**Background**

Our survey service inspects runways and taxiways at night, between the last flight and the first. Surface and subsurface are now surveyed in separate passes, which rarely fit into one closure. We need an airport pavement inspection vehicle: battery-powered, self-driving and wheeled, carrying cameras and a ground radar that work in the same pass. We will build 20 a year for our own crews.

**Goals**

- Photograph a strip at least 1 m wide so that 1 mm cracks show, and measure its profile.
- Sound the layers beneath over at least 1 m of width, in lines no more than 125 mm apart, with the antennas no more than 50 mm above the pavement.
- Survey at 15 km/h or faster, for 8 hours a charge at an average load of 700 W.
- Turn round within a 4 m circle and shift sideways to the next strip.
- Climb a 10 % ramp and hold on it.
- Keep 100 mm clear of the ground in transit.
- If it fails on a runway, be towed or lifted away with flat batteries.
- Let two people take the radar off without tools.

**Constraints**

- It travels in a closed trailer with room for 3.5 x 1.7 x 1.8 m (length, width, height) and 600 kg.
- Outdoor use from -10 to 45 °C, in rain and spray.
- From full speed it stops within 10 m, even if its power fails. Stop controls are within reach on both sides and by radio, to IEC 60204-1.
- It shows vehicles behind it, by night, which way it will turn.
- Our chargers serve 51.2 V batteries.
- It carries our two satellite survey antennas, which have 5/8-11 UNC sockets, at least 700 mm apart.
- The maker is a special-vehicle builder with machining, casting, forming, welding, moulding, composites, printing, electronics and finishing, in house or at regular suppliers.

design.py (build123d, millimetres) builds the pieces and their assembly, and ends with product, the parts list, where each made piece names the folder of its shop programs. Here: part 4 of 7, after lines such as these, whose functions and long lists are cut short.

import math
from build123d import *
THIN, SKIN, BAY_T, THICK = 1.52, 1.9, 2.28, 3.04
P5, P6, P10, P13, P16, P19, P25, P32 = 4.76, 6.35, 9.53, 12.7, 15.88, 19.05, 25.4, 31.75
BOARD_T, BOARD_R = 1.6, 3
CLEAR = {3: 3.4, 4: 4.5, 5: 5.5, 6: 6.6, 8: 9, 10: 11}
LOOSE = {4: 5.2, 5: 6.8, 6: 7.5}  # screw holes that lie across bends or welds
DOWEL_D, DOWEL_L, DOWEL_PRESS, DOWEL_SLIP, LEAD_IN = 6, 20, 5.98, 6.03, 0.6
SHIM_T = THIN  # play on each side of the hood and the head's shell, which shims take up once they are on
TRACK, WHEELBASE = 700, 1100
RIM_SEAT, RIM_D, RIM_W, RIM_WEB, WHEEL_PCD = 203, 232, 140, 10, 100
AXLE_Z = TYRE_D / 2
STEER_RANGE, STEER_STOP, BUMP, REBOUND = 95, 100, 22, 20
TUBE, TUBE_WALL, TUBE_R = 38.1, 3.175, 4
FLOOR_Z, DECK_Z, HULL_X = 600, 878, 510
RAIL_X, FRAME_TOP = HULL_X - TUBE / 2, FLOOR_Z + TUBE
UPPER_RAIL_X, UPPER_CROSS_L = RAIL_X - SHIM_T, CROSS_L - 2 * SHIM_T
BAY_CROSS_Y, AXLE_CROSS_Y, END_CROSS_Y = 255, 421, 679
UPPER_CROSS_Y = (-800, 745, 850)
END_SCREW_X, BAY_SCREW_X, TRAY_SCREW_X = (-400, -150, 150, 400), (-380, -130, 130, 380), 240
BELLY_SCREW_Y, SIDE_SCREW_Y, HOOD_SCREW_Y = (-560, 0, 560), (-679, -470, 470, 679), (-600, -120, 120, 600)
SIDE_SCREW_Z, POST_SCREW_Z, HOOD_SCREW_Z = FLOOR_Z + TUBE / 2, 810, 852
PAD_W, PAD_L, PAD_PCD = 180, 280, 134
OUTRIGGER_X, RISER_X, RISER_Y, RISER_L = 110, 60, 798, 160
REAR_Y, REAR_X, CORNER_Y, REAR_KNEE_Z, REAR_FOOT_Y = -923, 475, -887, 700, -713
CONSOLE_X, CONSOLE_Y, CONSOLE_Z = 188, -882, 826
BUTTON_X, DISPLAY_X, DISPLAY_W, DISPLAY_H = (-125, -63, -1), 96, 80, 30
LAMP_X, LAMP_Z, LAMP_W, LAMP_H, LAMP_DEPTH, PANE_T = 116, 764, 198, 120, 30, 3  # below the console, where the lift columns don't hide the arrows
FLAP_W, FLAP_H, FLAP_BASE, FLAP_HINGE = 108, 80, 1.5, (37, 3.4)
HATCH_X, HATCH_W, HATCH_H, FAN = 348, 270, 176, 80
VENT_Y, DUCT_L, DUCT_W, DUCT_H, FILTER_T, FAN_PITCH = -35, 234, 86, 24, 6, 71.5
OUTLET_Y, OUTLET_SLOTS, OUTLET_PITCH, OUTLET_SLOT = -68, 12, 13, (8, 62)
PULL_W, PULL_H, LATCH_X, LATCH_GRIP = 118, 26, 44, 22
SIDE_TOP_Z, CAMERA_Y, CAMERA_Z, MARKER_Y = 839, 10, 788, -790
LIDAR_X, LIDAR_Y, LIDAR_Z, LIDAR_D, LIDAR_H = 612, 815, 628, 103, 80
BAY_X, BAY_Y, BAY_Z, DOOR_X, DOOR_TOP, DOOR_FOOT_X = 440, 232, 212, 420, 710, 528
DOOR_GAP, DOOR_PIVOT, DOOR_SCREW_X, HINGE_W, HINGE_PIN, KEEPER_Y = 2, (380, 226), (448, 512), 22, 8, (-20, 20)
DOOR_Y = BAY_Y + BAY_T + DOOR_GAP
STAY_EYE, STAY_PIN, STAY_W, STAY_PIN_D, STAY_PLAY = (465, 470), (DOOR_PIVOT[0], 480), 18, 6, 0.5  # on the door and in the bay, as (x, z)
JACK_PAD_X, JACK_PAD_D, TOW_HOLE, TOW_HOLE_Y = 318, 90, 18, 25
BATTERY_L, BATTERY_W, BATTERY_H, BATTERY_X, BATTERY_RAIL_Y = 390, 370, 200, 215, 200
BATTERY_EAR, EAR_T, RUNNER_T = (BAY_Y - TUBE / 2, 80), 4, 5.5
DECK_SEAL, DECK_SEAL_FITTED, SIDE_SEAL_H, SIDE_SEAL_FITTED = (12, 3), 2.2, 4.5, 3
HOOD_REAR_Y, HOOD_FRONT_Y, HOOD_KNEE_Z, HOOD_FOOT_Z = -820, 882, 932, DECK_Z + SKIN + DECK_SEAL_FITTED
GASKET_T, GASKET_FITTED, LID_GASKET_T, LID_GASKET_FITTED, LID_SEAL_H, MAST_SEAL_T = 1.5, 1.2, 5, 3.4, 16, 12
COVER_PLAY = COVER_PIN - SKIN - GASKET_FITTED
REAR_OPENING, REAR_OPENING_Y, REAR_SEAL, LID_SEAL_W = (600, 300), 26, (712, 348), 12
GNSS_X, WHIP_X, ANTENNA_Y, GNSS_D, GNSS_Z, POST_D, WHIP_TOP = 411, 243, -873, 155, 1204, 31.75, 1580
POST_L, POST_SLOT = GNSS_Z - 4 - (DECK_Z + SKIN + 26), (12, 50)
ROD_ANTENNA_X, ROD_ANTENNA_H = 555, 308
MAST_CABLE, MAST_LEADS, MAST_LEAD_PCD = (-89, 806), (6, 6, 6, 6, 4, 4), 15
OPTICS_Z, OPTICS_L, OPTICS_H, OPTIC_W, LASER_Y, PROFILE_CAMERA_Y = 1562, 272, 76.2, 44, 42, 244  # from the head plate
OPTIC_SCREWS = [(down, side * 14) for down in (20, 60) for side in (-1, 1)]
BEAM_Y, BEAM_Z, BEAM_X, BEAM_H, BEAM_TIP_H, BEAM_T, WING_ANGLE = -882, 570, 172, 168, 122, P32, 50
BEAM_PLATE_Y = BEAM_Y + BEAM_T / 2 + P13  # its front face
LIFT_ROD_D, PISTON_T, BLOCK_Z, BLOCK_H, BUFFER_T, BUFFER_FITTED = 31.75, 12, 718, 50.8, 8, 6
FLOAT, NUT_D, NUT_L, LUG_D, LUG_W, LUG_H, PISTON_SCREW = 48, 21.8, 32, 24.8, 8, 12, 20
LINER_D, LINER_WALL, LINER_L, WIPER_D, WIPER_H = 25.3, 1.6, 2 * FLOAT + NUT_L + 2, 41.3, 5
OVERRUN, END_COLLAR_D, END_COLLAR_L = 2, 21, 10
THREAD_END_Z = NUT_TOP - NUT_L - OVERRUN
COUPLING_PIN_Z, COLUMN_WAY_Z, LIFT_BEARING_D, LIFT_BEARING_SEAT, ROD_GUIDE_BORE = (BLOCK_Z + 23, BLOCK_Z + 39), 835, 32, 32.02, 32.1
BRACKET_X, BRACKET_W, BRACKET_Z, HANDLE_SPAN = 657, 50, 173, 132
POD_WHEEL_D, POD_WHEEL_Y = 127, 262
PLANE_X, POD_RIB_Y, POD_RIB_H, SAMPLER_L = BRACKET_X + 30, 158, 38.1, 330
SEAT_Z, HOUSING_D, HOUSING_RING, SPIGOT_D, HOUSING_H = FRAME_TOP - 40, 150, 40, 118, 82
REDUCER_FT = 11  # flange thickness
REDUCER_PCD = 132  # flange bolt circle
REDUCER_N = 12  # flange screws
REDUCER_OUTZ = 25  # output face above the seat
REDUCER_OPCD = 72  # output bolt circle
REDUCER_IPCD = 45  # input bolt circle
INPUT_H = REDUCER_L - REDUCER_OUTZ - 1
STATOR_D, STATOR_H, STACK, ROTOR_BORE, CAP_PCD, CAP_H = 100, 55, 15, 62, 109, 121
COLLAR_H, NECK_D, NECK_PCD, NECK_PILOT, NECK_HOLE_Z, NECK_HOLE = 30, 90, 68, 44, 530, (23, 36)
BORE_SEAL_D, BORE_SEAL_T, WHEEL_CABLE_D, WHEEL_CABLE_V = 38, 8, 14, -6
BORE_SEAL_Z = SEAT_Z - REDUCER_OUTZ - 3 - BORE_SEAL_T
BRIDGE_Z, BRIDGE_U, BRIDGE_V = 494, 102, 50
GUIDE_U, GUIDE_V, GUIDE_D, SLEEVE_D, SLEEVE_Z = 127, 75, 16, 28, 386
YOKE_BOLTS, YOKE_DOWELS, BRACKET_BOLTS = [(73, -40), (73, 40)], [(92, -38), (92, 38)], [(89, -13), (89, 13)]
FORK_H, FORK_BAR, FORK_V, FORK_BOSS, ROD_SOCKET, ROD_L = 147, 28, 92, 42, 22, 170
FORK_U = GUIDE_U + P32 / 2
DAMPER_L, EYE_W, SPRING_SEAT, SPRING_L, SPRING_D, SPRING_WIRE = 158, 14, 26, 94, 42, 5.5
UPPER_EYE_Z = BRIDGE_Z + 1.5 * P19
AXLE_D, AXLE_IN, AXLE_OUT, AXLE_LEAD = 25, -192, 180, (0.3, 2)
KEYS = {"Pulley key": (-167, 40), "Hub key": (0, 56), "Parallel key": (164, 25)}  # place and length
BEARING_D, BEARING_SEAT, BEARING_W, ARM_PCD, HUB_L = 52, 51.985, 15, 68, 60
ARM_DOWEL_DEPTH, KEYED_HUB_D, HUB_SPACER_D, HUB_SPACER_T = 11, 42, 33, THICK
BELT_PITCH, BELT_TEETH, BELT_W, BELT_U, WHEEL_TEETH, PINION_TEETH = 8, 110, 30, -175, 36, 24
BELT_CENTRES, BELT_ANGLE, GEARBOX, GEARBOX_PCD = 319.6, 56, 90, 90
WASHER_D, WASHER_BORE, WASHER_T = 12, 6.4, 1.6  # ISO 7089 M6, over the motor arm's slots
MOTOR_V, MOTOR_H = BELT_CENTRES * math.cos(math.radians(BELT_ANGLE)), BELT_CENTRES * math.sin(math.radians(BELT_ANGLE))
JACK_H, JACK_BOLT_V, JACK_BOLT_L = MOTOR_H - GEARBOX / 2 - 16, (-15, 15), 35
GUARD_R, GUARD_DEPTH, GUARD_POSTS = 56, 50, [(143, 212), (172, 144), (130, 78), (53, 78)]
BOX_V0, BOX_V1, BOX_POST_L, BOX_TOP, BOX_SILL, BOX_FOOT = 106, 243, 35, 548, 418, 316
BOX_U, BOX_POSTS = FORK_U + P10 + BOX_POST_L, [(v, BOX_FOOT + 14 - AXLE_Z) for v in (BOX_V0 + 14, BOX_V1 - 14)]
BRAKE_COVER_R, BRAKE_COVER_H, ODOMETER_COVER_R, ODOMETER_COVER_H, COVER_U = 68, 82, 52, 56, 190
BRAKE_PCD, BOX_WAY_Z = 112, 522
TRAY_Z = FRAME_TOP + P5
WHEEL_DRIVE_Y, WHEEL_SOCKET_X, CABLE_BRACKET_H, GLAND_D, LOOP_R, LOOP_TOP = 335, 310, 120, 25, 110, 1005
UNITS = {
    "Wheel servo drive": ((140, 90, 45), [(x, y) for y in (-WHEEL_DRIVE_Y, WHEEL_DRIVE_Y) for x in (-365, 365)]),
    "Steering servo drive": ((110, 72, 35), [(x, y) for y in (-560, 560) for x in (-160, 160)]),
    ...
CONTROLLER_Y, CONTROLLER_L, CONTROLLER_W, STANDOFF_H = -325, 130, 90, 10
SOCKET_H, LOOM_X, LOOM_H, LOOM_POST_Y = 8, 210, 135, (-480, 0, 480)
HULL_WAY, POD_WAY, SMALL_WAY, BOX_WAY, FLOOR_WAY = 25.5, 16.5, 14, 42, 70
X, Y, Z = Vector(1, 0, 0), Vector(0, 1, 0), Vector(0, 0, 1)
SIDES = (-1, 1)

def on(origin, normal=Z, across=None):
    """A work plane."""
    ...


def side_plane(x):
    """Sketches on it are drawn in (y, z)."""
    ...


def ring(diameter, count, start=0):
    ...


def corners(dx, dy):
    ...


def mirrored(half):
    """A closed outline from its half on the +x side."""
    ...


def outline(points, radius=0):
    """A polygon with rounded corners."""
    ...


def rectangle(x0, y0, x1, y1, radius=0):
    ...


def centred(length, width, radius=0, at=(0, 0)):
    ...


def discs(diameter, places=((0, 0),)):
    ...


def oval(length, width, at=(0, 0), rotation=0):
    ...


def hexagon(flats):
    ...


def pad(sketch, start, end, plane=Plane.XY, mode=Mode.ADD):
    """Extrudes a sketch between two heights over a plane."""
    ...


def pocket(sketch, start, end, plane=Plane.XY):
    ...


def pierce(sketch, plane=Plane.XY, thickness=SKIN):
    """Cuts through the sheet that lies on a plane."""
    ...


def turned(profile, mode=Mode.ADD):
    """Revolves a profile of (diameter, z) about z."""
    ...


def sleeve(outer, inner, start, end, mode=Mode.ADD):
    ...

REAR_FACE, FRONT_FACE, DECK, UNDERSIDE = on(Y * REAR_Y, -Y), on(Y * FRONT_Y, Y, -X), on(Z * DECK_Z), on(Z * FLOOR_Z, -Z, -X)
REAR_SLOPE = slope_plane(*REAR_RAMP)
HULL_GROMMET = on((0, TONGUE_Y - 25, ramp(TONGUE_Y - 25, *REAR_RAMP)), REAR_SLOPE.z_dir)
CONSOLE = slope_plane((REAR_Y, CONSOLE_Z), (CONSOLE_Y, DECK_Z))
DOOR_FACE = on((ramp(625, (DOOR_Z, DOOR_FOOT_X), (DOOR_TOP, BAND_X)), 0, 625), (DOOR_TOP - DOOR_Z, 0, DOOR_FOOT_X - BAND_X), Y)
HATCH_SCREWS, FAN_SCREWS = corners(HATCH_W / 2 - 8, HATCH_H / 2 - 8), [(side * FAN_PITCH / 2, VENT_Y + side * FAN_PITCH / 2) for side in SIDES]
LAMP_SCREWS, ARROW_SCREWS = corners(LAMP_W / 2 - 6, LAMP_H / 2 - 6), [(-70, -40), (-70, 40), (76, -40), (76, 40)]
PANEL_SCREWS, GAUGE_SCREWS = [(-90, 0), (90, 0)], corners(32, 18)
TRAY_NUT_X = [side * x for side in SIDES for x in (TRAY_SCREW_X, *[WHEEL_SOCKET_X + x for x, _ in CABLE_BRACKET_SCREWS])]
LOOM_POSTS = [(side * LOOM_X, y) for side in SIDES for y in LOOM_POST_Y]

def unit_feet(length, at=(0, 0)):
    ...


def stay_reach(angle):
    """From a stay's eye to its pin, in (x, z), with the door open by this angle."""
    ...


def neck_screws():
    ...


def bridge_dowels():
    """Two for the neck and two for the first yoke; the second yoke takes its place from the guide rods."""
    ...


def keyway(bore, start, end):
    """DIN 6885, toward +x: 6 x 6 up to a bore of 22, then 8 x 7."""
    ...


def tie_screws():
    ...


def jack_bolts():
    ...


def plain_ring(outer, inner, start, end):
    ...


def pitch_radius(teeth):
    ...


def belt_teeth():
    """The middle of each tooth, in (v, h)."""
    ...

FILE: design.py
def pulley(teeth, bore, start):
    """z runs inboard from the fork's outer face."""
    radius, face = pitch_radius(teeth), -BELT_U - FORK_U
    with BuildPart() as part:
        pad(discs(2 * radius - 1.372), face - 16, face + 16)
        pocket(discs(5.5, ring(2 * radius - 3, teeth)), face - 16, face + 16)
        for z in (face - 17.5, face + 16):
            pad(discs(2 * radius + 6), z, z + 1.5)
        pad(discs(KEYED_HUB_D), start, face)
        pocket(discs(bore), 0, 60)
        keyway(bore, 0, 60)
    return part.part


def make_wheel_pulley():
    return pulley(WHEEL_TEETH, AXLE_D, HUB_SPACER_T)


def make_motor_pulley():
    return pulley(PINION_TEETH, 22, 8)


def make_wheel_gearbox():
    with BuildPart() as box:
        pad(centred(GEARBOX, GEARBOX, 10), 0, 22)
        pad(discs(88), 22, 70)
        pad(centred(82, 82, 8), 70, 90)
        pad(discs(60), -4, 0)
        pocket(discs(30.2), -4, 88)
        pocket(discs(6, ring(GEARBOX_PCD, 4, 45)), 0, 13)
    return box.part


def make_wheel_motor():
    with BuildPart() as motor:
        pad(centred(80, 80, 10), 90, 250)
        pad(discs(74), 250, 278)
        pad(centred(24, 30, 3, (50, 0)), 218, 248)  # socket
    return motor.part


def make_wheel_gearbox_shaft():
    end = AXLE_IN + FORK_U
    with BuildPart() as shaft:
        turned([(8, end), (22, end), (22, -8), (30, -8), (30, 87), (0, 87), (0, end + 17), (8, end + 17)])
        pad(rectangle(8, -3, 13.5, 3), end + 4, -12)
    return shaft.part


def make_parking_brake_body():
    with BuildPart() as body:
        turned([(82, 0), (123.5, 0), (123.5, 27), (KEYED_HUB_D + 3, 27), (KEYED_HUB_D + 3, 11), (102, 11), (102, 4.5), (82, 4.5)])
        pocket(discs(CLEAR[5], ring(BRAKE_PCD, 3)), 0, 27)
        pocket(discs(9.2, ring(BRAKE_PCD, 3)), 21, 27)
    return body.part


def axle_collar(diameter, start, end):
    """A keyed hub from the outboard bearing's spacer to the axle's end, with a disc; z runs from the arm's outer face."""
    top = AXLE_OUT + 0.5 - FORK_U - P10
    with BuildPart() as collar:
        sleeve(KEYED_HUB_D, AXLE_D, HUB_SPACER_T - P10, top)
        sleeve(diameter, AXLE_D, start, end)
        keyway(AXLE_D, -P10, top)
    return collar.part


def make_parking_brake_disc():
    return axle_collar(100, 4.7, 10.8)


def make_odometer_ring():
    return axle_collar(64, 8, 18)


def make_odometer_reader():
    with BuildPart() as reader:
        pad(rectangle(33, -16, 50, 16, 2), 0, 18)
        pocket(discs(CLEAR[3], [(43, -11), (43, 11)]), 0, 18)
    return reader.part


def make_lift_motor():
    with BuildPart() as motor:
        turned([(12.1, -2), (31.95, -2), (31.95, 0), (52, 0), (52, 38), (48, 38), (48, 72), (30, 72), (30, 92), (0, 92), (0, 30), (12.1, 30)])
        pocket(discs(4, ring(42, 2)), 0, 11)
    return motor.part


def make_lift_motor_shaft():
    with BuildPart() as shaft:
        pad(discs(12), -19.5, 29.8)
        pocket(discs(4, [(0, COUPLING_PIN_Z[1] - BLOCK_Z - BLOCK_H)]), -7, 7, Plane.XZ)
    return shaft.part

def make_lead_screw():
    tip = THREAD_END_Z - END_COLLAR_L
    with BuildPart() as screw:
        turned([(0, tip), (12, tip), (12, THREAD_END_Z), (16, THREAD_END_Z), (16, BLOCK_Z + 4), (12, BLOCK_Z + 4), (12, BLOCK_Z + 30), (0, BLOCK_Z + 30)])
        pocket(discs(4, [(0, COUPLING_PIN_Z[0]), (0, tip + END_COLLAR_L / 2)]), -7, 7, Plane.XZ)
    return screw.part


def make_lead_screw_nut():
    with BuildPart() as nut:  # slides in the rod's liner, whose slots keep it from turning
        pad(discs(NUT_D), -NUT_L, 0)
        pad(oval(LUG_H, LUG_W, (0, -LUG_H / 2), 90), -LUG_D, LUG_D, Plane.YZ)
        sleeve(LUG_D, 16, -NUT_L - 1, 1, Mode.INTERSECT)
    return nut.part


def make_rod_wiper():
    with BuildPart() as wiper:
        turned([(LIFT_ROD_D - 0.6, 0), (LIFT_ROD_D + 2, 0), (LIFT_ROD_D + 4, 2), (WIPER_D - 2, 2), (WIPER_D - 2, 0), (WIPER_D + 0.3, 0), (WIPER_D + 0.3, WIPER_H),
                (LIFT_ROD_D + 1.5, WIPER_H), (LIFT_ROD_D - 0.6, 0.8)])
    return wiper.part


def make_omni_wheel():
    with BuildPart() as wheel:
        turned([(14.2, -22), (36, -22), (40, -19), (POD_WHEEL_D - 24, -19), (POD_WHEEL_D - 24, 19), (40, 19), (36, 22), (14.2, 22)])
        roller = Solid.revolve(outline([(0, -17), (7.5, -17), (10, -6), (10, 6), (7.5, 17), (0, 17)]).face(), 360, Axis.Y)
        for z, start in ((-11, 0), (11, 22.5)):
            with Locations((0, 0, z)), PolarLocations(POD_WHEEL_D / 2 - 10, 8, start):
                add(roller)
    return wheel.part


def make_omni_wheel_sleeve():
    return plain_ring(14, 8.1, -BRACKET_W / 2, BRACKET_W / 2)


# ---------------------------------------------------------------- bought: fittings, sensors and electrics


def make_pod_handle():
    with BuildPart() as handle:
        pad(centred(HANDLE_SPAN + 28, 120, 24), -13, 13, Plane.YZ)
        pocket(centred(HANDLE_SPAN - 28, 76, 8), -13, 13, Plane.YZ)
        fillet(handle.edges().filter_by(Axis.X, reverse=True), 5)
        split(bisect_by=Plane.XY)
        pocket(discs(CLEAR[8], ring(HANDLE_SPAN, 2, 90)), 0, 8)
        pocket(discs(14, ring(HANDLE_SPAN, 2, 90)), 8, 60)
    return handle.part


def bezel(width, height, depth, panel):
    """A snap-in body behind a panel, with its bezel on z = 0."""
    pad(centred(width + 8, height + 8, 3), 0, 2)
    pad(centred(width, height, 2), -depth, 0)
    pad(outline(mirrored([(width / 2 + 0.7, -panel), (width / 2 - 1, -panel - 5)])), -4, 4, Plane.XZ)


def flush_pull(panel):
    with BuildPart() as pull:
        bezel(PULL_W, PULL_H, 12, panel)
        pocket(centred(PULL_W - 4, PULL_H - 4, 1), -10.5, 2)
    return pull.part


def make_hatch_pull():
    return flush_pull(THICK)


def make_door_pull():
    return flush_pull(SKIN)


def make_status_display():
    with BuildPart() as display:
        bezel(DISPLAY_W, DISPLAY_H, 16, SKIN)
    return display.part


def make_battery_gauge():
    with BuildPart() as gauge:
        pad(centred(74, 46, 3), -5, 0)
        pad(centred(50, 24, 2), -16, -5)
        pad(centred(44, 16, 2), 0, SKIN + 0.5)
        pocket(discs(3, GAUGE_SCREWS), -5, 0)
    return gauge.part


def make_charge_flap_base():
    y, z = FLAP_HINGE
    with BuildPart() as base:
        pad(rectangle(-FLAP_W / 2, -FLAP_H / 2, FLAP_W / 2, y - 4, 1), 0, FLAP_BASE)
        pierce(discs(22.3))
        for side in SIDES:
            ends = sorted((side * (FLAP_W / 2 - 12), side * FLAP_W / 2))
            pad(rectangle(y - 8, 0, y, FLAP_BASE), *ends, Plane.YZ)
            pad(discs(6.4, [FLAP_HINGE]), *ends, Plane.YZ)
        pad(discs(3, [FLAP_HINGE]), -FLAP_W / 2, FLAP_W / 2, Plane.YZ)
    return base.part


def make_charge_flap():
    (y, z), knuckle = FLAP_HINGE, FLAP_W / 2 - 12.2
    with BuildPart() as flap:
        pad(rectangle(-FLAP_W / 2, -FLAP_H / 2 - 2, FLAP_W / 2, y - 4, 1), FLAP_BASE, z + 3)
        pocket(centred(FLAP_W - 8, 58, 4), FLAP_BASE, z + 1.5)
        pad(rectangle(y - 5, z, y, z + 3), -knuckle, knuckle, Plane.YZ)
        pad(discs(6.4, [FLAP_HINGE]), -knuckle, knuckle, Plane.YZ)
        pocket(discs(3.05, [FLAP_HINGE]), -knuckle, knuckle, Plane.YZ)
    return flap.part


def make_door_latch():
    with BuildPart() as cup:
        add(flush_pull(SKIN))
        pocket(discs(8.1, [(LATCH_X, 0)]), -12, 0)
    return cup.part


def make_door_latch_cam():
    with BuildPart() as cam:
        turned([(0, -LATCH_GRIP), (8, -LATCH_GRIP), (8, -14), (12, -14), (12, -12.05), (8, -12.05), (8, -10.45), (19, -10.45), (19, -8), (0, -8)])
        pad(centred(4, 18, 1.5), -8, 1.5)
        pad(rectangle(-6, -6, 6, 19, 4), -LATCH_GRIP - 3, -LATCH_GRIP)
    return cam.part


def panel_unit(thread, depth, head):
    """A round unit with a threaded neck behind the panel and a head profile of (diameter, z) before it."""
    with BuildPart() as unit:
        turned([(0, -depth), (thread, -depth), (thread, 0), *head, (0, head[-1][1])])
    return unit.part


def make_emergency_stop_button():
    return panel_unit(22, 34, [(30, 0), (30, 9), (20, 10), (20, 17), (40, 18), (40, 25), (34, 30), (18, 32)])


def make_key_switch():
    return panel_unit(22, 28, [(30, 0), (30, 9), (26, 12), (17, 12), (17, 14)])


def make_push_button():
    return panel_unit(22, 26, [(28, 0), (28, 3), (24, 5), (21, 5), (20, 8)])


def make_charge_socket():
    return panel_unit(22, 26, [(30, 0), (30, 3)])


def make_battery_isolator():
    with BuildPart() as switch:
        add(panel_unit(22, 30, [(24, 0), (22, 12)]))
        pad(centred(32, 32, 3), 0, 4)
        pad(centred(6, 24, 2), 4, 20)
    return switch.part


def make_surround_camera():
    return panel_unit(12, 22, [(17, 0), (17, 2), (10, 4)])


def make_survey_lamp():
    return panel_unit(22, 30, [(36, 0), (36, 6), (30, 8)])


def make_marker_lamp():
    with BuildPart() as lamp:
        pad(outline(mirrored([(44, 0), (42, 12), (24, 22)]), 1.5), -15, 15, Plane.XZ)
        pad(discs(12), -12, 0)
    return lamp.part


def make_beacon_base():
    return panel_unit(12, 14, [(100, 0), (100, 40), (92, 44)])


def make_beacon_lens():
    with BuildPart() as lens:
        turned([(80, 44), (86, 44), (84, 92), (74, 97), (0, 97), (0, 94), (78, 90)])
    return lens.part


def make_whip_antenna():
    return panel_unit(12, 14, [(19, 0), (19, 27), (25, 27), (25, 47), (19, 47), (19, 77), (8, 79), (6, 166), (4, 167), (4, 308), (8, 310), (8, 366), (3.5, 368),
                               (3, round(WHIP_TOP - DECK_Z - SKIN))])


def make_rod_antenna():
    return panel_unit(12, 14, [(17, 0), (15, 8), (15, 42), (21, 46), (21, ROD_ANTENNA_H - 2), (18, ROD_ANTENNA_H)])


def make_gnss_antenna():
    with BuildPart() as dome:
        with BuildSketch(Plane.XZ):
            with BuildLine():
                edge = Polyline((0, 66), (0, 20), (15.875 / 2, 20), (15.875 / 2, 0), (28, 0), (42, 19), (72, 27), (GNSS_D / 2, 33), (GNSS_D / 2, 37), (70, 44))
                ThreePointArc(edge @ 1, (37, 60), edge @ 0)
            make_face()
        revolve(axis=Axis.Z)
        pad(discs(12, [(42, 0)]), 0, 22)  # TNC socket
    return dome.part


def make_lidar():
    with BuildPart() as lidar:
        turned([(0, 0), (LIDAR_D, 0), (LIDAR_D, -16), (LIDAR_D - 8, -16), (LIDAR_D - 8, 14 - LIDAR_H), (LIDAR_D, 14 - LIDAR_H), (LIDAR_D, 3 - LIDAR_H), (LIDAR_D - 6, -LIDAR_H), (0, -LIDAR_H)])
        pocket(discs(5, [(0, -36), (0, 36)]), -10, 0)
    return lidar.part


def make_lidar_window():
    return plain_ring(LIDAR_D - 2, LIDAR_D - 8, 14 - LIDAR_H, -16)


def make_line_scan_camera():
    with BuildPart() as camera:
        turned([(0, 0), (36, 0), (36, -12), (42, -12), (42, 0), (48, 0), (48, 30), (40, 34), (40, 62), (0, 62)])
        pad(centred(38, 38, 3), 62, 112)
    return camera.part


def make_camera_lock_ring():
    return plain_ring(52, 42, 0, 4)


def head_unit(length):
    """It looks along x, and is screwed on by its face at z = 0."""
    axis = [(0, -OPTIC_W / 2)]
    with BuildPart() as unit:
        pad(centred(OPTIC_W, OPTIC_W, 4, axis[0]), 0, length, Plane.YZ)
        pad(discs(34, axis), length, length + 45, Plane.YZ)
        pocket(discs(4, OPTIC_SCREWS), -10.5, 0)
    return unit.part


def make_laser_line_projector():
    return head_unit(105)


def make_profile_camera():
    return head_unit(90)


def make_fan():
    with BuildPart() as fan:
        pad(centred(FAN, FAN, 5), 0, 25)
        pocket(discs(FAN - 4), 0, 25)
        pad(discs(34), 2, 23)
        with Locations((0, 0, 12.5)), PolarLocations(27.5, 7):
            Box(23, 20, 1.5, rotation=(40, 0, 0))
        pocket(discs(CLEAR[4], corners(FAN_PITCH / 2, FAN_PITCH / 2)), 0, 25)
    return fan.part


def make_battery():
    half, front = BATTERY_RAIL_Y + 12, BATTERY_L / 2
    with BuildPart() as pack:  # the wrong way round, its ears meet the stops at the bay's mouth
        pad(centred(BATTERY_L, BATTERY_W, 8), 0, BATTERY_H)
        pad(outline([(x, y) for y, x in mirrored([(half - 12, -front), (half, 25 - front), (half, front - 25)])], 3), 0, RUNNER_T)  # runners, tapered at the nose
        for side in SIDES:
            pocket(outline([(-front, RUNNER_T - 2), (12 - front, RUNNER_T), (-front, RUNNER_T)]), *sorted((side * BATTERY_W / 2, side * half)), Plane.XZ)
        pad(centred(2 * BATTERY_EAR[0] + 19, 50, 4, (0, BATTERY_EAR[1])), front - EAR_T, front, Plane.YZ)
        pocket(discs(10, [(side * BATTERY_EAR[0], BATTERY_EAR[1]) for side in SIDES]), front - EAR_T, front, Plane.YZ)
        for side in SIDES:  # handles
            pad(centred(80, 130, 12, (front, side * 95)), 130, 144)
            pocket(rectangle(front, side * 95 - 53, front + 28, side * 95 + 53), 130, 144)
        pad(centred(40, 60, 4, (-100, 0)), BATTERY_H, BATTERY_H + 30)  # power and data socket
    return pack.part


def make_unit(length, width, height, foot=3, sockets=None):
    """A finned case on two feet, with a row of keyed sockets on top or along its sides."""
    with BuildPart() as unit:
        pad(centred(length, width, 3), foot, height)
        for at in unit_feet(length - 6):
            pad(centred(20, width - 6, 2, at), 0, foot)
        pierce(discs(LOOSE[4], unit_feet(length)), thickness=foot)
        for k in range(1, length // 35):
            pocket(centred(12, width + 2, 0, (length * (k / (length // 35) - 0.5), 0)), height - 6, height)
        pad(sockets or centred(*((length - 10, 24) if length >= width else (30, width - 10))), 8, 22 if sockets else height + SOCKET_H)
    return unit.part


def make_radar_sampler():
    return make_unit(SAMPLER_L, 130, 46, 7, centred(300, 146))


def make_rear_lid_seal():
    with BuildPart() as seal:
        pad(centred(*REAR_SEAL, 2 * LID_SEAL_W, (0, REAR_OPENING_Y)), 0, LID_SEAL_H)
        pierce(centred(*[size - 2 * LID_SEAL_W for size in REAR_SEAL], LID_SEAL_W, (0, REAR_OPENING_Y)), thickness=LID_SEAL_H)
    return seal.part


def seal_strip(length, width, height):
    with BuildPart() as seal:  # at its free height
        pad(centred(length, width), 0, height)
    return seal.part


def make_rear_deck_seal():
    return seal_strip(2 * HULL_X - 2, *DECK_SEAL)


def make_front_deck_seal():
    return seal_strip(HULL_X - RISER_X - 22, *DECK_SEAL)


def make_side_seal():
    return seal_strip(HOOD_FRONT_Y - HOOD_REAR_Y, SKIN, SIDE_SEAL_H)


def make_radar_socket():
    return panel_unit(16, 8, [(21, 0), (21, 3), (15, 3), (15, 11)])


def make_radar_plug():
    with BuildPart() as body:
        turned([(15, 3), (19, 3), (19, 16), (17, 17), (17, 34), (11, 42), (0, 42), (0, 11.6), (15, 11.6)])
    return body.part


def make_cable_gland():
    with BuildPart() as gland:  # as tightened on its cable
        turned([(0, -9), (GLAND_D, -9), (GLAND_D, 0), (29, 0), (29, 25), (22, 30), (0, 30)])
        for start in (1, 12):
            pad(hexagon(30), start, start + 6)
        pocket(discs(WHEEL_CABLE_D), -9, 30)
    return gland.part


def make_mast_grommet():
    with BuildPart() as part:
        add(make_grommet(HULL_WAY, P25))
        pad(discs(HULL_WAY - 4), -8, 2)
        for diameter, place in zip(MAST_LEADS, ring(MAST_LEAD_PCD, len(MAST_LEADS))):
            pocket(discs(diameter, [place]), -P32, 2)
    return part.part


def make_post_grommet():
    shape, bore = lambda grow: centred(POST_SLOT[0] + grow, POST_SLOT[1] + grow, 5.9 + grow / 2), POST_D - 2 * TUBE_WALL
    with BuildPart() as part:
        for grow, inner, outer in ((0, bore, POST_D), (2, POST_D, POST_D + 1.5), (1.2, bore - 2, bore)):  # neck, flange and barb
            with BuildPart():
                pad(shape(grow), 0, POST_D, Plane.YZ)
                sleeve(outer, inner, -POST_L, POST_L, Mode.INTERSECT)
        pocket(discs(5), 0, 2 * POST_D, on(Z * -14, (42, 0, 48), (48, 0, -42)))  # grips the coax
    return part.part


def make_grommet(hole, panel):
    with BuildPart() as part:
        turned([(hole - 6, 2), (hole + 6, 2), (hole + 6, 0), (hole, 0), (hole, -panel), (hole + 2, -panel), (hole - 1, -panel - 3), (hole - 6, -panel - 3)])
    return part.part


# ---------------------------------------------------------------- assembly: places, bodies, joins and order

PLACES, BODIES, JOINS = {}, {"chassis": []}, []
JOINTS, COUPLES, DRIVES, STOPS, SPRINGS, BENDS, WHEELS, CABLES = [], [], [], [], [], [], [], []
LOOPS, STAYS = [], {}
FLIP = Rot(180, 0, 0)


def at(origin, normal=Z, across=None):
    return on(origin, normal, across).location


def listed(vector):
    return [round(v, 4) for v in Vector(vector)]


def axis_of(place):
    return place.z_axis.direction


def copies(name, piece):
    return [place * piece for place in PLACES[name]]


class Bench:
    """A sub-assembly, built step by step."""

    def __init__(self, name, body="chassis"):
        self.name, self.body, self.steps = name, body, []

    def copy(self, name, place, body=None):
        PLACES.setdefault(name, []).append(place)
        BODIES.setdefault(body or self.body, []).append(copy := f"{name}-{len(PLACES[name])}")
        return copy

    def step(self, names, way, travel, **more):
        self.steps.append({"put": names, **({"from": listed(way), "travel": travel} if self.steps and way else {}), **more})
        return names

    def put(self, name, place=Location(), way=None, travel=60, body=None, **joins):
        """One copy, which comes along its own z unless a way is given; joins name the copies that it is welded, glued or pressed to."""
        copy = self.step([self.copy(name, place, body)], way or axis_of(place), travel)[0]
        for kind, others in joins.items():
            JOINS.extend([copy, other, kind] for other in ([others] if isinstance(others, str) else others))
        return copy

    def unit(self, parts, way, travel):
        """The parts of one bought unit, each as (name, place) or (name, place, body)."""
        return self.step([self.copy(*part) for part in parts], way, travel)

    def screws(self, name, face, points=((0, 0),), height=0, body=None, nut=False, lock="thread lock", grade=""):
        """Screws whose heads bear at a height over a face. Those that no nut locks get thread lock, or a nylon patch beside ASA and ABS, which thread lock cracks."""
        face = face.location if isinstance(face, Plane) else face
        length = float(name.rpartition("x")[2]) if name[-1].isdigit() else 15
        name += f" {grade}" * bool(grade)
        if " M" in name and not nut:
            name += f", {lock}"
        return self.step([self.copy(name, face * Pos(x, y, height), body) for x, y in points], axis_of(face), length + 2)

    def cover_screw(self, face):
        """A shoulder screw through a cover whose inside is this face: it seats on the cleat behind the play, and presses its rubber washer on the cover."""
        seat = face * Pos(0, 0, -COVER_PLAY)
        self.unit([("Cover screw", seat), ("Cover screw washer", seat)], axis_of(face), 17)

    def nuts(self, name, face, points, wall):
        """Clinch or rivet nuts, set into a wall from this face."""
        face = face.location if isinstance(face, Plane) else face
        nuts = self.step([self.copy(name, face * Pos(x, y)) for x, y in points], axis_of(face), 20 if "Rivet" in name else 3)
        JOINS.extend([nut, wall, "crimp" if "Rivet" in name else "press"] for nut in nuts)

    def panel_unit(self, name, face, nut, thickness=SKIN):
        """A unit that goes through a panel on this face, and its nut."""
        copy = self.put(name, face * Pos(0, 0, thickness), travel=45)
        self.put(f"Panel nut M{nut}", face * FLIP, travel=42 if nut == 22 else 22)
        return copy

    def reroute(self, *moves):
        """The last step's way in has several straight moves, from its place outward."""
        self.steps[-1] = {"put": self.steps[-1]["put"], "path": [listed(move) for move in moves]}

    def mount(self, bench, way, travel):
        first = not self.steps
        self.steps.append({"group": bench.name, "steps": bench.steps})
        self.step(["@" + bench.name], None if first else way, travel)


def joint(name, kind, parent, child, point, axis, limits=None, **more):
    JOINTS.append({"name": name, "type": kind, "on": parent, "moves": child, "at": listed(point), "axis": listed(axis), **({"range": limits} if limits else {}), **more})


def half_turn(side):
    return Rot(0, 0, 90 - 90 * side)


def hand(side):
    return "right" if side > 0 else "left"


def frame():
    b, low, high = Bench("frame"), FLOOR_Z + TUBE / 2, DECK_Z - TUBE / 2
    rail = b.put("Lower rail", Pos(RAIL_X, 0, low))
    tubes = [b.put(name, Pos(0, end * y, low), weld=rail) for name, y in (("End cross tube", END_CROSS_Y), ("Cross tube", AXLE_CROSS_Y), ("Bay cross tube", BAY_CROSS_Y)) for end in SIDES]
    rails = {1: rail, -1: b.put("Lower rail", Pos(-RAIL_X, 0, low) * half_turn(-1), weld=tubes)}
    for x, y in corners(TRACK / 2, WHEELBASE / 2):
        b.put("Steering pad", Pos(x, y, FRAME_TOP) * half_turn(-x / abs(x)), weld=tubes[(y > 0):4:2])
    outriggers = [b.put("Outrigger", Pos(side * OUTRIGGER_X, -END_CROSS_Y - TUBE / 2, low), weld=tubes[0]) for side in SIDES]
    b.put("Beam plate", at((0, BEAM_PLATE_Y, BEAM_Z), -Y), weld=outriggers)
    tops, corner_posts = [], []
    for side in SIDES:
        posts = [b.put("Frame post", Pos(side * RAIL_X, end * y, FRAME_TOP) * half_turn(side), weld=rails[side]) for y in (BAY_CROSS_Y, END_CROSS_Y) for end in SIDES]
        tops.append(b.put(f"Upper rail {hand(side)}", Pos(side * UPPER_RAIL_X, 0, high), weld=posts))
        b.put("Lidar hanger", at((side * (HULL_X - P6), LIDAR_Y, 0), X * side), weld=tops[-1])
        corner_posts.append(posts[2:])
    upper = [b.put(name, Pos(0, y, high) * turn, Z, weld=tops) for name, y, turn in zip(("Upper end tube", "Upper cross tube", "Upper end tube"), UPPER_CROSS_Y, (FLIP, Rot(), FLIP))]
    for side in SIDES:
        b.put("Mast riser", Pos(side * RISER_X, RISER_Y, DECK_Z), weld=upper[1:])
    for k, side in enumerate(SIDES):
        flank = on(X * side * HULL_X, X * side)
        b.nuts("Rivet nut M5", UNDERSIDE, [(-side * RAIL_X, y) for y in BELLY_SCREW_Y], rails[side])
        b.nuts("Rivet nut M5", flank, [(y, SIDE_SCREW_Z) for y in SIDE_SCREW_Y + KEEPER_Y], rails[side])
        b.nuts("Rivet nut M5", flank.offset(-SHIM_T), [(y, HOOD_SCREW_Z) for y in HOOD_SCREW_Y], tops[k])
        for end, post in zip(SIDES, corner_posts[k]):
            b.nuts("Rivet nut M5", flank, [(side * end * END_CROSS_Y, POST_SCREW_Z)], post)
    for k, end in enumerate(SIDES):
        b.nuts("Rivet nut M5", UNDERSIDE, [(x, end * END_CROSS_Y) for x in END_SCREW_X], tubes[k])
        b.nuts("Rivet nut M5", DECK, [(x, UPPER_CROSS_Y[2 * k]) for x in (END_SCREW_X[::3] if end > 0 else END_SCREW_X)], upper[2 * k])
        b.nuts("Rivet nut M6", UNDERSIDE, [(x, end * BAY_CROSS_Y) for x in BAY_SCREW_X], tubes[4 + k])
        b.nuts("Rivet nut M5", on(Z * FRAME_TOP), [(x, end * BAY_CROSS_Y) for x in TRAY_NUT_X], tubes[4 + k])
    return b


def steering_unit(tag, seat):
    b, steer, spin = Bench(f"{tag} steering unit"), f"{tag} fork crown", f"{tag} steering rotor"
    housing = b.put("Steering housing", seat)
    stator = b.unit([("Steering motor stator", seat), ("Steering motor windings", seat * Pos(0, 0, STATOR_H + STACK)), ("Steering motor windings", seat * Pos(0, 0, STATOR_H) * FLIP)], Z, 40)[0]
    JOINS.append([stator, housing, "glue"])
    _, output, wave = b.unit([("Reducer housing", seat * FLIP), ("Reducer output", seat * FLIP, steer), ("Reducer input shaft", seat * FLIP, spin)], -Z, 45)
    b.put("Dowel pin", seat * Pos(-PAD_PCD / 2, 0, HOUSING_RING - DOWEL_L / 2), press=housing)
    b.screws("Locating pin", seat * FLIP, ring(REDUCER_OPCD, 2), REDUCER_OUTZ, steer)
    b.put("Steering stop ring", seat * Pos(0, 0, -REDUCER_OUTZ - P6), -Z, body=steer)
    neck_foot, collar_face = seat * Pos(0, 0, BRIDGE_Z - SEAT_Z), seat * Pos(0, 0, -REDUCER_FT - COLLAR_H)
    sealed, end = Bench(f"{tag} neck", steer), math.copysign(1, seat.position.Y)
    neck = sealed.put("Steering neck", neck_foot)
    sealed.put("Bore seal", Pos(neck_foot.position + Z * (BORE_SEAL_Z - BRIDGE_Z)) * half_turn(end), glue=neck)
    b.mount(sealed, -Z, 60)
    b.screws("Cap screw M5x50", seat * FLIP, neck_screws(), REDUCER_OUTZ + 43, steer, grade="12.9")  # 9 kN each: the joint holds 390 N m of torque and 1000 N m of tilt
    collar = b.put("Steering collar", collar_face, -Z, 110)
    b.screws("Cap screw M5x30", collar_face * FLIP, ring(REDUCER_PCD, REDUCER_N), -20)
    b.put("Neck seal", collar_face, -Z, 90, press=collar)
    b.put("Neck liner", Pos(neck_foot.position) * half_turn(end), Y * -end, 40, steer, glue=neck)
    shaft = b.put("Rotor shaft", seat, body=spin)
    b.screws("Cap screw M4x8", seat, ring(REDUCER_IPCD, 3), INPUT_H + 4, spin)
    rotor = b.put("Steering motor rotor", seat, travel=70, body=spin, glue=shaft)
    disc = b.unit([("Steering brake body", seat * Pos(0, 0, HOUSING_H)), ("Steering brake disc", seat * Pos(0, 0, HOUSING_H), spin)], Z, 40)[1]
    JOINS.append([disc, shaft, "glue"])  # retaining compound, as for the rotor
    b.screws("Cap screw M4x12", seat, ring(CAP_PCD, 3, 30), HOUSING_H + 4)
    b.put("Steering encoder ring", seat, body=spin, glue=shaft)
    cap = Bench(f"{tag} steering cap")
    cap.put("Steering cap", seat)
    cap.put("Steering encoder reader", seat, -Z, 150)
    cap.screws("Cap screw M3x6", seat, ring(84, 2, 90), CAP_H + 3)
    b.mount(cap, Z, 145)
    b.screws("Cap screw M4x16", seat, ring(CAP_PCD, 3, 90), HOUSING_H + 8)
    joint(f"{tag} steering", "hinge", "chassis", steer, seat.position, Z, [-STEER_RANGE, STEER_RANGE])
    joint(f"{tag} steering motor", "hinge", "chassis", spin, seat.position, Z)
    COUPLES.append({"follows": f"{tag} steering motor", "drive": f"{tag} steering", "ratio": -100, "between": [wave, output], "unit": True})
    DRIVES.append({"joint": f"{tag} steering", "by": [stator, rotor], "rated": 137, "peak": 333, "speed": 90, "brake": True})
    return b


def wheel_carrier(tag, centre, out, bay):
    """The unsprung half of a module; out and bay are the ways of u and v."""
    b, wheel, pinion, rear = Bench(f"{tag} carrier", f"{tag} carrier"), f"{tag} wheel", f"{tag} pinion", bay.Y > 0
    point = lambda u, v=0, h=0: centre + out * u + bay * v + Z * (AXLE_Z + h)
    facing = lambda u, way, v=0, h=0: at(point(u, v, h), out * way, Z)
    flat = lambda u0, u1: at(point(u0 if bay.cross(Z).dot(out) > 0 else u1), bay.cross(Z), bay)

    def screws(bench, name, u, way, places):
        face = Plane(facing(u, way))
        return bench.screws(name, face, [tuple(face.to_local_coords(point(u, v, h)))[:2] for v, h in places])

    key = lambda name: b.put(name, Pos(point(KEYS[name][0], 0, AXLE_D / 2 - 4)), travel=5, body=wheel)
    b.put("Axle", at(point(0), Z, out), body=wheel)
    key("Hub key")
    b.put("Wheel hub", facing(0, 1), travel=220, body=wheel)
    tyre = b.unit([("Tyre", facing(0, 1), wheel), ("Rim", facing(0, 1), wheel)], out, 280)[0]
    b.screws("Cap screw M10x25", facing(RIM_WEB / 2, 1), ring(WHEEL_PCD, 4, 45), body=wheel)
    for way in SIDES:
        b.put("Axle spacer", facing(way * HUB_L / 2, way), travel=170, body=wheel)
        fork = Bench(f"{tag} fork {'outer' if way > 0 else 'inner'}", b.body)
        plate = fork.put("Fork plate", at(point(way * (FORK_U - P32)), out * way))
        seat = facing(way * (FORK_U - BEARING_W), way)
        JOINS.append([fork.unit([("Axle bearing outer", seat), ("Axle bearing inner", seat, wheel)], out * way, 20)[0], plate, "press"])
        for end in SIDES:
            fork.put("Guide rod", Pos(point(way * GUIDE_U, end * GUIDE_V, FORK_H - ROD_SOCKET)), press=plate)
            fork.put("Dowel pin", facing(way * (FORK_U - ARM_DOWEL_DEPTH), way, 0, end * ARM_PCD / 2), press=plate)
        b.mount(fork, out * way, 90)
        b.put("Hub spacer", facing(way * FORK_U, way), body=wheel)
    key("Pulley key")
    key("Parallel key")

    arm, motor_at = Bench(f"{tag} motor arm", b.body), facing(-FORK_U, 1, MOTOR_V, MOTOR_H)
    tooth = max(belt_teeth(), key=lambda p: p.length) - Vector(MOTOR_V, MOTOR_H)
    keyed = bay * tooth.X + Z * tooth.Y
    arm.put("Motor arm", flat(-FORK_U - P10, -FORK_U))
    motor, _, shaft = arm.unit([("Wheel motor", motor_at), ("Wheel gearbox", motor_at), ("Wheel gearbox shaft", at(motor_at.position, out, keyed), pinion)], out, 55)
    slots = [(MOTOR_V + v, MOTOR_H + h) for v, h in ring(GEARBOX_PCD, 4, 45)]
    arm.step([arm.copy("Gearbox washer", facing(-FORK_U - P10, -1, v, h)) for v, h in slots], -out, 10)
    screws(arm, "Cap screw M6x20", -FORK_U - P10 - WASHER_T, -1, slots)
    arm.put("Belt jack", flat(-FORK_U, P16 - FORK_U) * Pos(MOTOR_V, JACK_H), -Z)
    screws(arm, "Button screw M6x20", -FORK_U - P10, -1, jack_bolts())
    jack, below = Bench(f"{tag} jack screw", b.body), lambda h: at(point(P16 / 2 - FORK_U, MOTOR_V, h), -Z)
    jack.put("Jack bolt", below(MOTOR_H - GEARBOX / 2 - JACK_BOLT_L))
    jack.put("Jam nut", below(JACK_H - P16 / 2), Z, 35)
    arm.mount(jack, -Z, 30)
    b.mount(arm, -out, 340)
    b.put("Brake arm" if rear else "Odometer arm", flat(FORK_U, FORK_U + P10), out)
    for way in SIDES:
        screws(b, "Button screw M6x20", way * (FORK_U + P10), way, ring(ARM_PCD, 4, 45))
    box_top = at(point(0, (BOX_V0 + BOX_V1) / 2, BOX_TOP - AXLE_Z), Z, out)
    b.put("Arm tie", box_top * Pos(0, 0, -P13 / 2))
    for way in SIDES:
        screws(b, "Cap screw M6x20", way * (FORK_U + P10), way, tie_screws())
    big = b.put("Wheel pulley", facing(-FORK_U, -1), body=wheel)
    small = b.put("Motor pulley", at(motor_at.position, -out, keyed), body=pinion)
    belt = b.step([b.copy("Timing belt", flat(BELT_U - BELT_W / 2, BELT_U + BELT_W / 2))], None, 0, in_place="wound")[0]
    b.screws("Shaft end screw", facing(AXLE_IN - 0.5, -1), body=wheel)
    b.screws("Shaft end screw", facing(AXLE_IN - 0.5, -1, MOTOR_V, MOTOR_H), body=pinion)

    hub_face = facing(FORK_U + P10, 1)
    if rear:
        b.unit([("Parking brake body", hub_face), ("Parking brake disc", hub_face, wheel)], out, 45)
        b.screws("Cap screw M5x30", hub_face, ring(BRAKE_PCD, 3), 21)
    else:
        b.put("Odometer ring", hub_face, body=wheel)
        b.put("Odometer reader", hub_face)
        b.screws("Cap screw M3x25", hub_face, [(43, -11), (43, 11)], 18)
    b.screws("Shaft end screw", facing(AXLE_OUT + 0.5, 1), body=wheel)
    b.put("Brake cover" if rear else "Odometer cover", at(point(FORK_U), out))
    for end in SIDES:
        b.screws("Button screw M4x10", at(point(FORK_U + P10 / 2, end * (BRAKE_COVER_R if rear else ODOMETER_COVER_R)), bay * end))

    face_u = -FORK_U - P10 - GUARD_DEPTH
    screws(b, "Hexagon spacer", -FORK_U - P10, -1, GUARD_POSTS)
    guard = Bench(f"{tag} belt guard", b.body)
    face = guard.put("Belt guard face", flat(face_u - THIN, face_u))
    guard.put("Belt guard band", flat(face_u, face_u + GUARD_DEPTH - 0.5), out, weld=face)
    b.mount(guard, -out, 60)
    screws(b, "Button screw M4x8", face_u - THIN, -1, GUARD_POSTS)
    box = Bench(f"{tag} motor box", b.body)
    wrap = box.put("Motor box wrap", box_top)
    for v, end in ((BOX_V1, 1), (BOX_V0 - THIN, -1)):
        panel = box.put("Motor box panel", at(point(0, v + THIN * (out.cross(Z).dot(bay) < 0), -AXLE_Z), out.cross(Z), out), bay * end, weld=wrap)
    box.put("Motor box grommet", at(point(3, BOX_V0 - THIN, BOX_WAY_Z - AXLE_Z), -bay), snap=panel)
    screws(b, "Motor box post", FORK_U + P10, 1, BOX_POSTS)
    b.mount(box, Z, 240)
    screws(b, "Button screw M4x8", BOX_U + THIN, 1, BOX_POSTS)
    b.screws("Button screw M5x10", box_top, [(-100, 0), (100, 0)], THIN)

    joint(wheel, "hinge", b.body, wheel, point(0), -X)
    joint(pinion, "hinge", b.body, pinion, motor_at.position, -X)
    COUPLES.append({"follows": pinion, "drive": wheel, "between": [small, big], "belt": belt})
    DRIVES.append({"joint": wheel, "by": [motor, shaft], "rated": 40, "peak": 100, "speed": 1555, "brake": True})
    WHEELS.append([wheel, tyre])
    return b


def wheel_module(side, end):
    tag = f"{'front' if end > 0 else 'rear'} {hand(side)}"
    centre = Vector(side * TRACK / 2, end * WHEELBASE / 2)
    b = Bench(f"{tag} module", f"{tag} fork crown")
    bridge = Pos(centre + Z * (BRIDGE_Z - P19))
    plate = b.put("Steering bridge", bridge)
    for x, y in bridge_dowels():
        b.put("Dowel pin", bridge * Pos(x, y, P19 - DOWEL_L / 2), press=plate)
    yokes = [Pos(centre + Z * BRIDGE_Z) * half_turn(way) for way in SIDES]
    for n, place in enumerate(yokes):
        yoke = Bench(f"{tag} yoke {n + 1}", b.body)
        yoke.put("Guide yoke", place)
        for v in (-GUIDE_V, GUIDE_V):
            foot = place * Pos(GUIDE_U, v, SLEEVE_Z - BRIDGE_Z)
            guide = yoke.put("Guide sleeve", foot, -Z)
            yoke.put("Wiper bush", foot, -Z, press=guide)
            yoke.put("Guide bush", place * Pos(GUIDE_U, v, -40), travel=80, press=guide)
            yoke.put("Sleeve cap nut", place * Pos(GUIDE_U, v, P19))
        b.mount(yoke, Z, 130)
    b.screws("Cap screw M8x35", yokes[0], YOKE_BOLTS, P19, grade="10.9")
    b.mount(steering_unit(tag, Pos(centre + Z * SEAT_Z) * half_turn(-side)), Z, 60)
    b.screws("Cap screw M8x35", bridge * FLIP, ring(NECK_PCD, 4), grade="10.9")
    carrier = wheel_carrier(tag, centre, X * side, Y * -end)
    b.mount(carrier, -Z, 180)
    b.screws("Cap screw M8x35", yokes[1], YOKE_BOLTS, P19, grade="10.9")  # once the rods have lined this yoke up
    for n, place in enumerate(yokes):
        strut, eye = Bench(f"{tag} strut {n + 1}", b.body), place * Pos(GUIDE_U, 0, UPPER_EYE_Z - DAMPER_L - BRIDGE_Z)
        body, rod = strut.unit([("Damper body", eye), ("Damper rod", eye, carrier.body)], None, 0)
        spring = strut.put("Suspension spring", eye * Pos(0, 0, SPRING_SEAT), -Z, 135)
        strut.put("Spring seat", eye, -Z, 45, carrier.body)
        strut.put("Damper bracket", place * Pos(0, 0, P19))
        strut.screws("Button screw M8x45", eye * at((0, -25, DAMPER_L), -Y))
        b.mount(strut, place.x_axis.direction, 80)
        b.screws("Cap screw M8x55", place, BRACKET_BOLTS, 2 * P19)
        b.screws("Button screw M8x35", eye * at((0, 18, 0), Y), body=carrier.body)
        SPRINGS.append({"copy": spring, "from": [carrier.body, listed(eye.position + Z * SPRING_SEAT)], "to": [b.body, listed(eye.position + Z * (SPRING_SEAT + SPRING_L))]})
    joint(f"{tag} suspension", "slide", b.body, carrier.body, centre + Z * SLEEVE_Z, Z, [-REBOUND, BUMP])
    STOPS.extend({"joint": f"{tag} suspension", "at": limit, "between": [rod, body]} for limit in (-REBOUND, BUMP))
    return b

def battery_bay():
    b = Bench("battery bay")
    bay = b.put("Battery bay")
    for side, end in corners(1, 1):
        b.put("Jack pad", Pos(side * JACK_PAD_X, end * (BAY_Y + BAY_T), BAY_Z - BAY_T - P10) * half_turn(end), -Z, weld=bay)
    for end in SIDES:
        b.put("Battery rail", Pos(0, end * BATTERY_RAIL_Y, BAY_Z), travel=400, weld=bay)
        b.put("Battery guide", half_turn(end) * Pos(0, BATTERY_RAIL_Y + P25 / 2 + TUBE_WALL, BAY_Z + P19) * FLIP, Z, 400, weld=bay)
    posts = [b.put("Bay post", at((side * DOOR_PIVOT[0], end * BAY_Y, 0), X * -end, Y * -end), Z, 400, weld=bay) for side, end in corners(1, 1)]
    for x, y in corners(BATTERY_X + BATTERY_L / 2 - EAR_T, BATTERY_EAR[0]):
        b.put("Battery stop", at((x, y, BAY_Z + P10 + BATTERY_EAR[1]), X * x), weld=bay)
    b.put("Bay bulkhead", side_plane(0).location, Z, 400, weld=bay)
    for (side, end), post in zip(corners(1, 1), posts):
        door, y, reach = f"bay door {hand(side)}", end * (BAY_Y - STAY_PLAY - P5 / 2), stay_reach(0).normalized()
        name, eye, along = f"{door} {'front' if end > 0 else 'rear'} stay", (side * STAY_EYE[0], y, STAY_EYE[1]), Vector(side * reach.X, 0, reach.Y)
        stay = b.put("Door stay", at(eye, Y, along), -along, 360, name)
        peg = b.put("Stay pin", at((side * STAY_PIN[0], end * (BAY_Y + 2), STAY_PIN[1]), Y * -end), travel=30, press=post)
        STAYS.setdefault(door, []).append((name, eye))
        LOOPS.append({"between": [name, "chassis"], "type": "slot", "at": listed((side * STAY_PIN[0], y, STAY_PIN[1])), "axis": listed(Y), "along": listed(along)})
        STOPS.append({"joint": door, "at": 90, "between": [stay, peg]})
    return b


def bay_door(side):
    name = f"bay door {hand(side)}"
    b, face = Bench(name, name), half_turn(side) * DOOR_FACE.location * Pos(0, 0, SKIN)
    door = b.put("Bay door", half_turn(side))
    for end in SIDES:
        pivot, screws = at((side * DOOR_PIVOT[0], end * DOOR_Y, DOOR_PIVOT[1]), Y * end, X * side), [(x - DOOR_PIVOT[0], 0) for x in DOOR_SCREW_X]
        b.nuts("Clinch nut M4", pivot * FLIP, screws, door)
        b.put("Door hinge", pivot * Pos(0, 0, SKIN))
        b.screws("Button screw M4x10", pivot, screws, SKIN + P5)
    cup, cam = b.unit([("Door latch", face), ("Door latch cam", face * Pos(LATCH_X, 0), f"{name} latch")], axis_of(face), 30)
    b.reroute(axis_of(face) * 15, face.y_axis.direction * -6.5, axis_of(face) * 15)
    JOINS.append([cup, door, "snap"])
    joint(name, "hinge", "chassis", name, (side * DOOR_PIVOT[0], 0, DOOR_PIVOT[1]), Y * side, [0, 90], after={f"{name} latch": 90}, holds_by=[cam, f"Door keeper-{SIDES.index(side) + 1}"])
    joint(f"{name} latch", "hinge", name, f"{name} latch", (face * Pos(LATCH_X, 0)).position, axis_of(face), [0, 90], holds_by=[cam, cup])
    for stay, eye in STAYS[name]:
        joint(stay, "hinge", name, stay, eye, Y * side)
    return b


def electronics():
    b, top = Bench("electronics"), Pos(0, 0, TRAY_Z)
    tray = b.put("Electronics tray", Pos(0, 0, FRAME_TOP))
    b.nuts("Clinch nut M6", on(Z * FRAME_TOP, -Z), LOOM_POSTS, tray)
    b.put("Tray grommet", top, snap=tray)
    for name, (size, places) in UNITS.items():
        b.step([b.copy(name, top * Pos(*place)) for place in places], Z, 130)
        b.screws("Cap screw M4x8", top, [foot for place in places for foot in unit_feet(size[0], place)], 3)
    board, holes = top * Pos(0, CONTROLLER_Y), corners(CONTROLLER_L / 2 - 5, CONTROLLER_W / 2 - 5)
    b.screws("Board spacer", board, holes)
    b.put("Controller board", board * Pos(0, 0, STANDOFF_H), travel=130)
    b.screws("Cap screw M3x6", board, holes, STANDOFF_H + BOARD_T)
    b.screws("Loom post", top, LOOM_POSTS)
    for side in SIDES:
        b.put("Loom rail", top * Pos(side * LOOM_X, 0, LOOM_H))
    b.screws("Button screw M6x12", top, LOOM_POSTS, LOOM_H + THICK)
    return b


def belly():
    b = Bench("belly")
    sheet = b.put("Belly")
    b.put("Belly grommet", UNDERSIDE.offset(SKIN).location, snap=sheet)
    b.put("Outlet filter", REAR_SLOPE.location * Pos(0, OUTLET_Y) * FLIP, glue=sheet)
    for x, y in corners(TRACK / 2, WHEELBASE / 2):
        b.put("Housing seal", Pos(x, y, FLOOR_Z), glue=sheet)
    return b


def hatch_seats(b, panel, slope):
    for side in SIDES:
        seat = slope.location * Pos(side * HATCH_X, 0)
        b.nuts("Clinch nut M4", seat * FLIP, HATCH_SCREWS, panel)
        b.put("Hatch gasket", seat * Pos(0, 0, SKIN), glue=panel)


def hatches(b, name, slope, pull_y):
    for side in SIDES:
        seat, hatch = slope.location * Pos(side * HATCH_X, 0), Bench(f"{name.lower()} {hand(side)}")
        face = seat * Pos(0, 0, SKIN + GASKET_FITTED)
        hatch.put("Hatch pull", face * Pos(0, pull_y, THICK), snap=hatch.put(name, face))
        if name == "Vent hatch":
            intake = face * Pos(0, VENT_Y) * FLIP
            hatch.put("Intake filter", intake)
            hatch.put("Fan duct", intake)
            hatch.put("Fan", intake * Pos(0, 0, DUCT_H))
            hatch.screws("Cap screw M4x60", face, FAN_SCREWS, THICK, nut=True)
            for x, y in FAN_SCREWS:
                hatch.put("Fan nut", face * Pos(x, y, -DUCT_H - 25) * FLIP, travel=10)
        b.mount(hatch, slope.z_dir, 80)
        b.screws("Button screw M4x10", face, HATCH_SCREWS, THICK)


def rear_end():
    b = Bench("rear end")
    panel = b.put("Rear panel")
    console = b.put("Console", way=CONSOLE.z_dir, weld=panel)
    for x in (-CONSOLE_X, CONSOLE_X - SKIN):
        b.put("Console cheek", side_plane(x).location * Pos(REAR_Y, CONSOLE_Z), CONSOLE.z_dir, weld=[panel, console])
    for name, x in zip(("Power button", "Push button", "Push button"), BUTTON_X):
        b.panel_unit(name, CONSOLE.location * Pos(x, 4), 22)
    b.put("Status display", CONSOLE.location * Pos(DISPLAY_X, 4, SKIN), snap=console)
    b.panel_unit("Surround camera", REAR_FACE.location * Pos(0, CAMERA_Z), 12)
    b.put("Hull grommet", HULL_GROMMET.location * Pos(0, 0, SKIN), snap=panel)
    for side in SIDES:
        b.panel_unit("Whip antenna", Pos(side * WHIP_X, ANTENNA_Y, DECK_Z), 12)
        post, spot = Bench(f"GNSS post {hand(side)}"), Pos(side * GNSS_X, ANTENNA_Y)
        foot = post.put("GNSS post foot", spot * Pos(0, 0, DECK_Z + SKIN))
        tube = post.put("GNSS post", spot * Pos(0, 0, DECK_Z + SKIN + 26) * half_turn(-side), glue=foot)
        post.put("GNSS stud", spot * Pos(0, 0, GNSS_Z - 4), glue=tube)
        post.put("Post grommet", spot * half_turn(-side) * Pos(0, 0, DECK_Z + SKIN + 26 + POST_L - 60), X * -side, 20, snap=tube)
        b.put("Hull grommet", spot * Pos(0, 0, DECK_Z + SKIN), snap=panel)
        b.mount(post, Z, 30)
        b.put("Post backing ring", spot * DECK.location * FLIP, travel=20)
        b.screws("Cap screw M5x12", spot * DECK.location * FLIP, ring(72, 3, -90), P5)
        lamp, face = Bench(f"arrow lamp {hand(side)}"), REAR_FACE.location * Pos(side * LAMP_X, LAMP_Z) * half_turn(side)
        lamp.put("Lamp housing", face)
        board = lamp.put("Arrow board", face * Pos(0, 0, -18))
        lamp.screws("Tapping screw 2.9x9.5", face, ARROW_SCREWS, BOARD_T - 18)
        lamp.put("Arrow lens", face * Pos(0, 0, BOARD_T - 18), glue=board)
        b.mount(lamp, Y, 160)
        b.put("Lamp gasket", face * Pos(0, 0, SKIN))
        b.put("Lamp window", face * Pos(0, 0, SKIN + GASKET_FITTED))
        b.screws("Tapping screw 2.9x13", face, LAMP_SCREWS, SKIN + GASKET_FITTED + PANE_T)
    hatch_seats(b, panel, REAR_SLOPE)
    hatches(b, "Service hatch", REAR_SLOPE, 30)
    return b
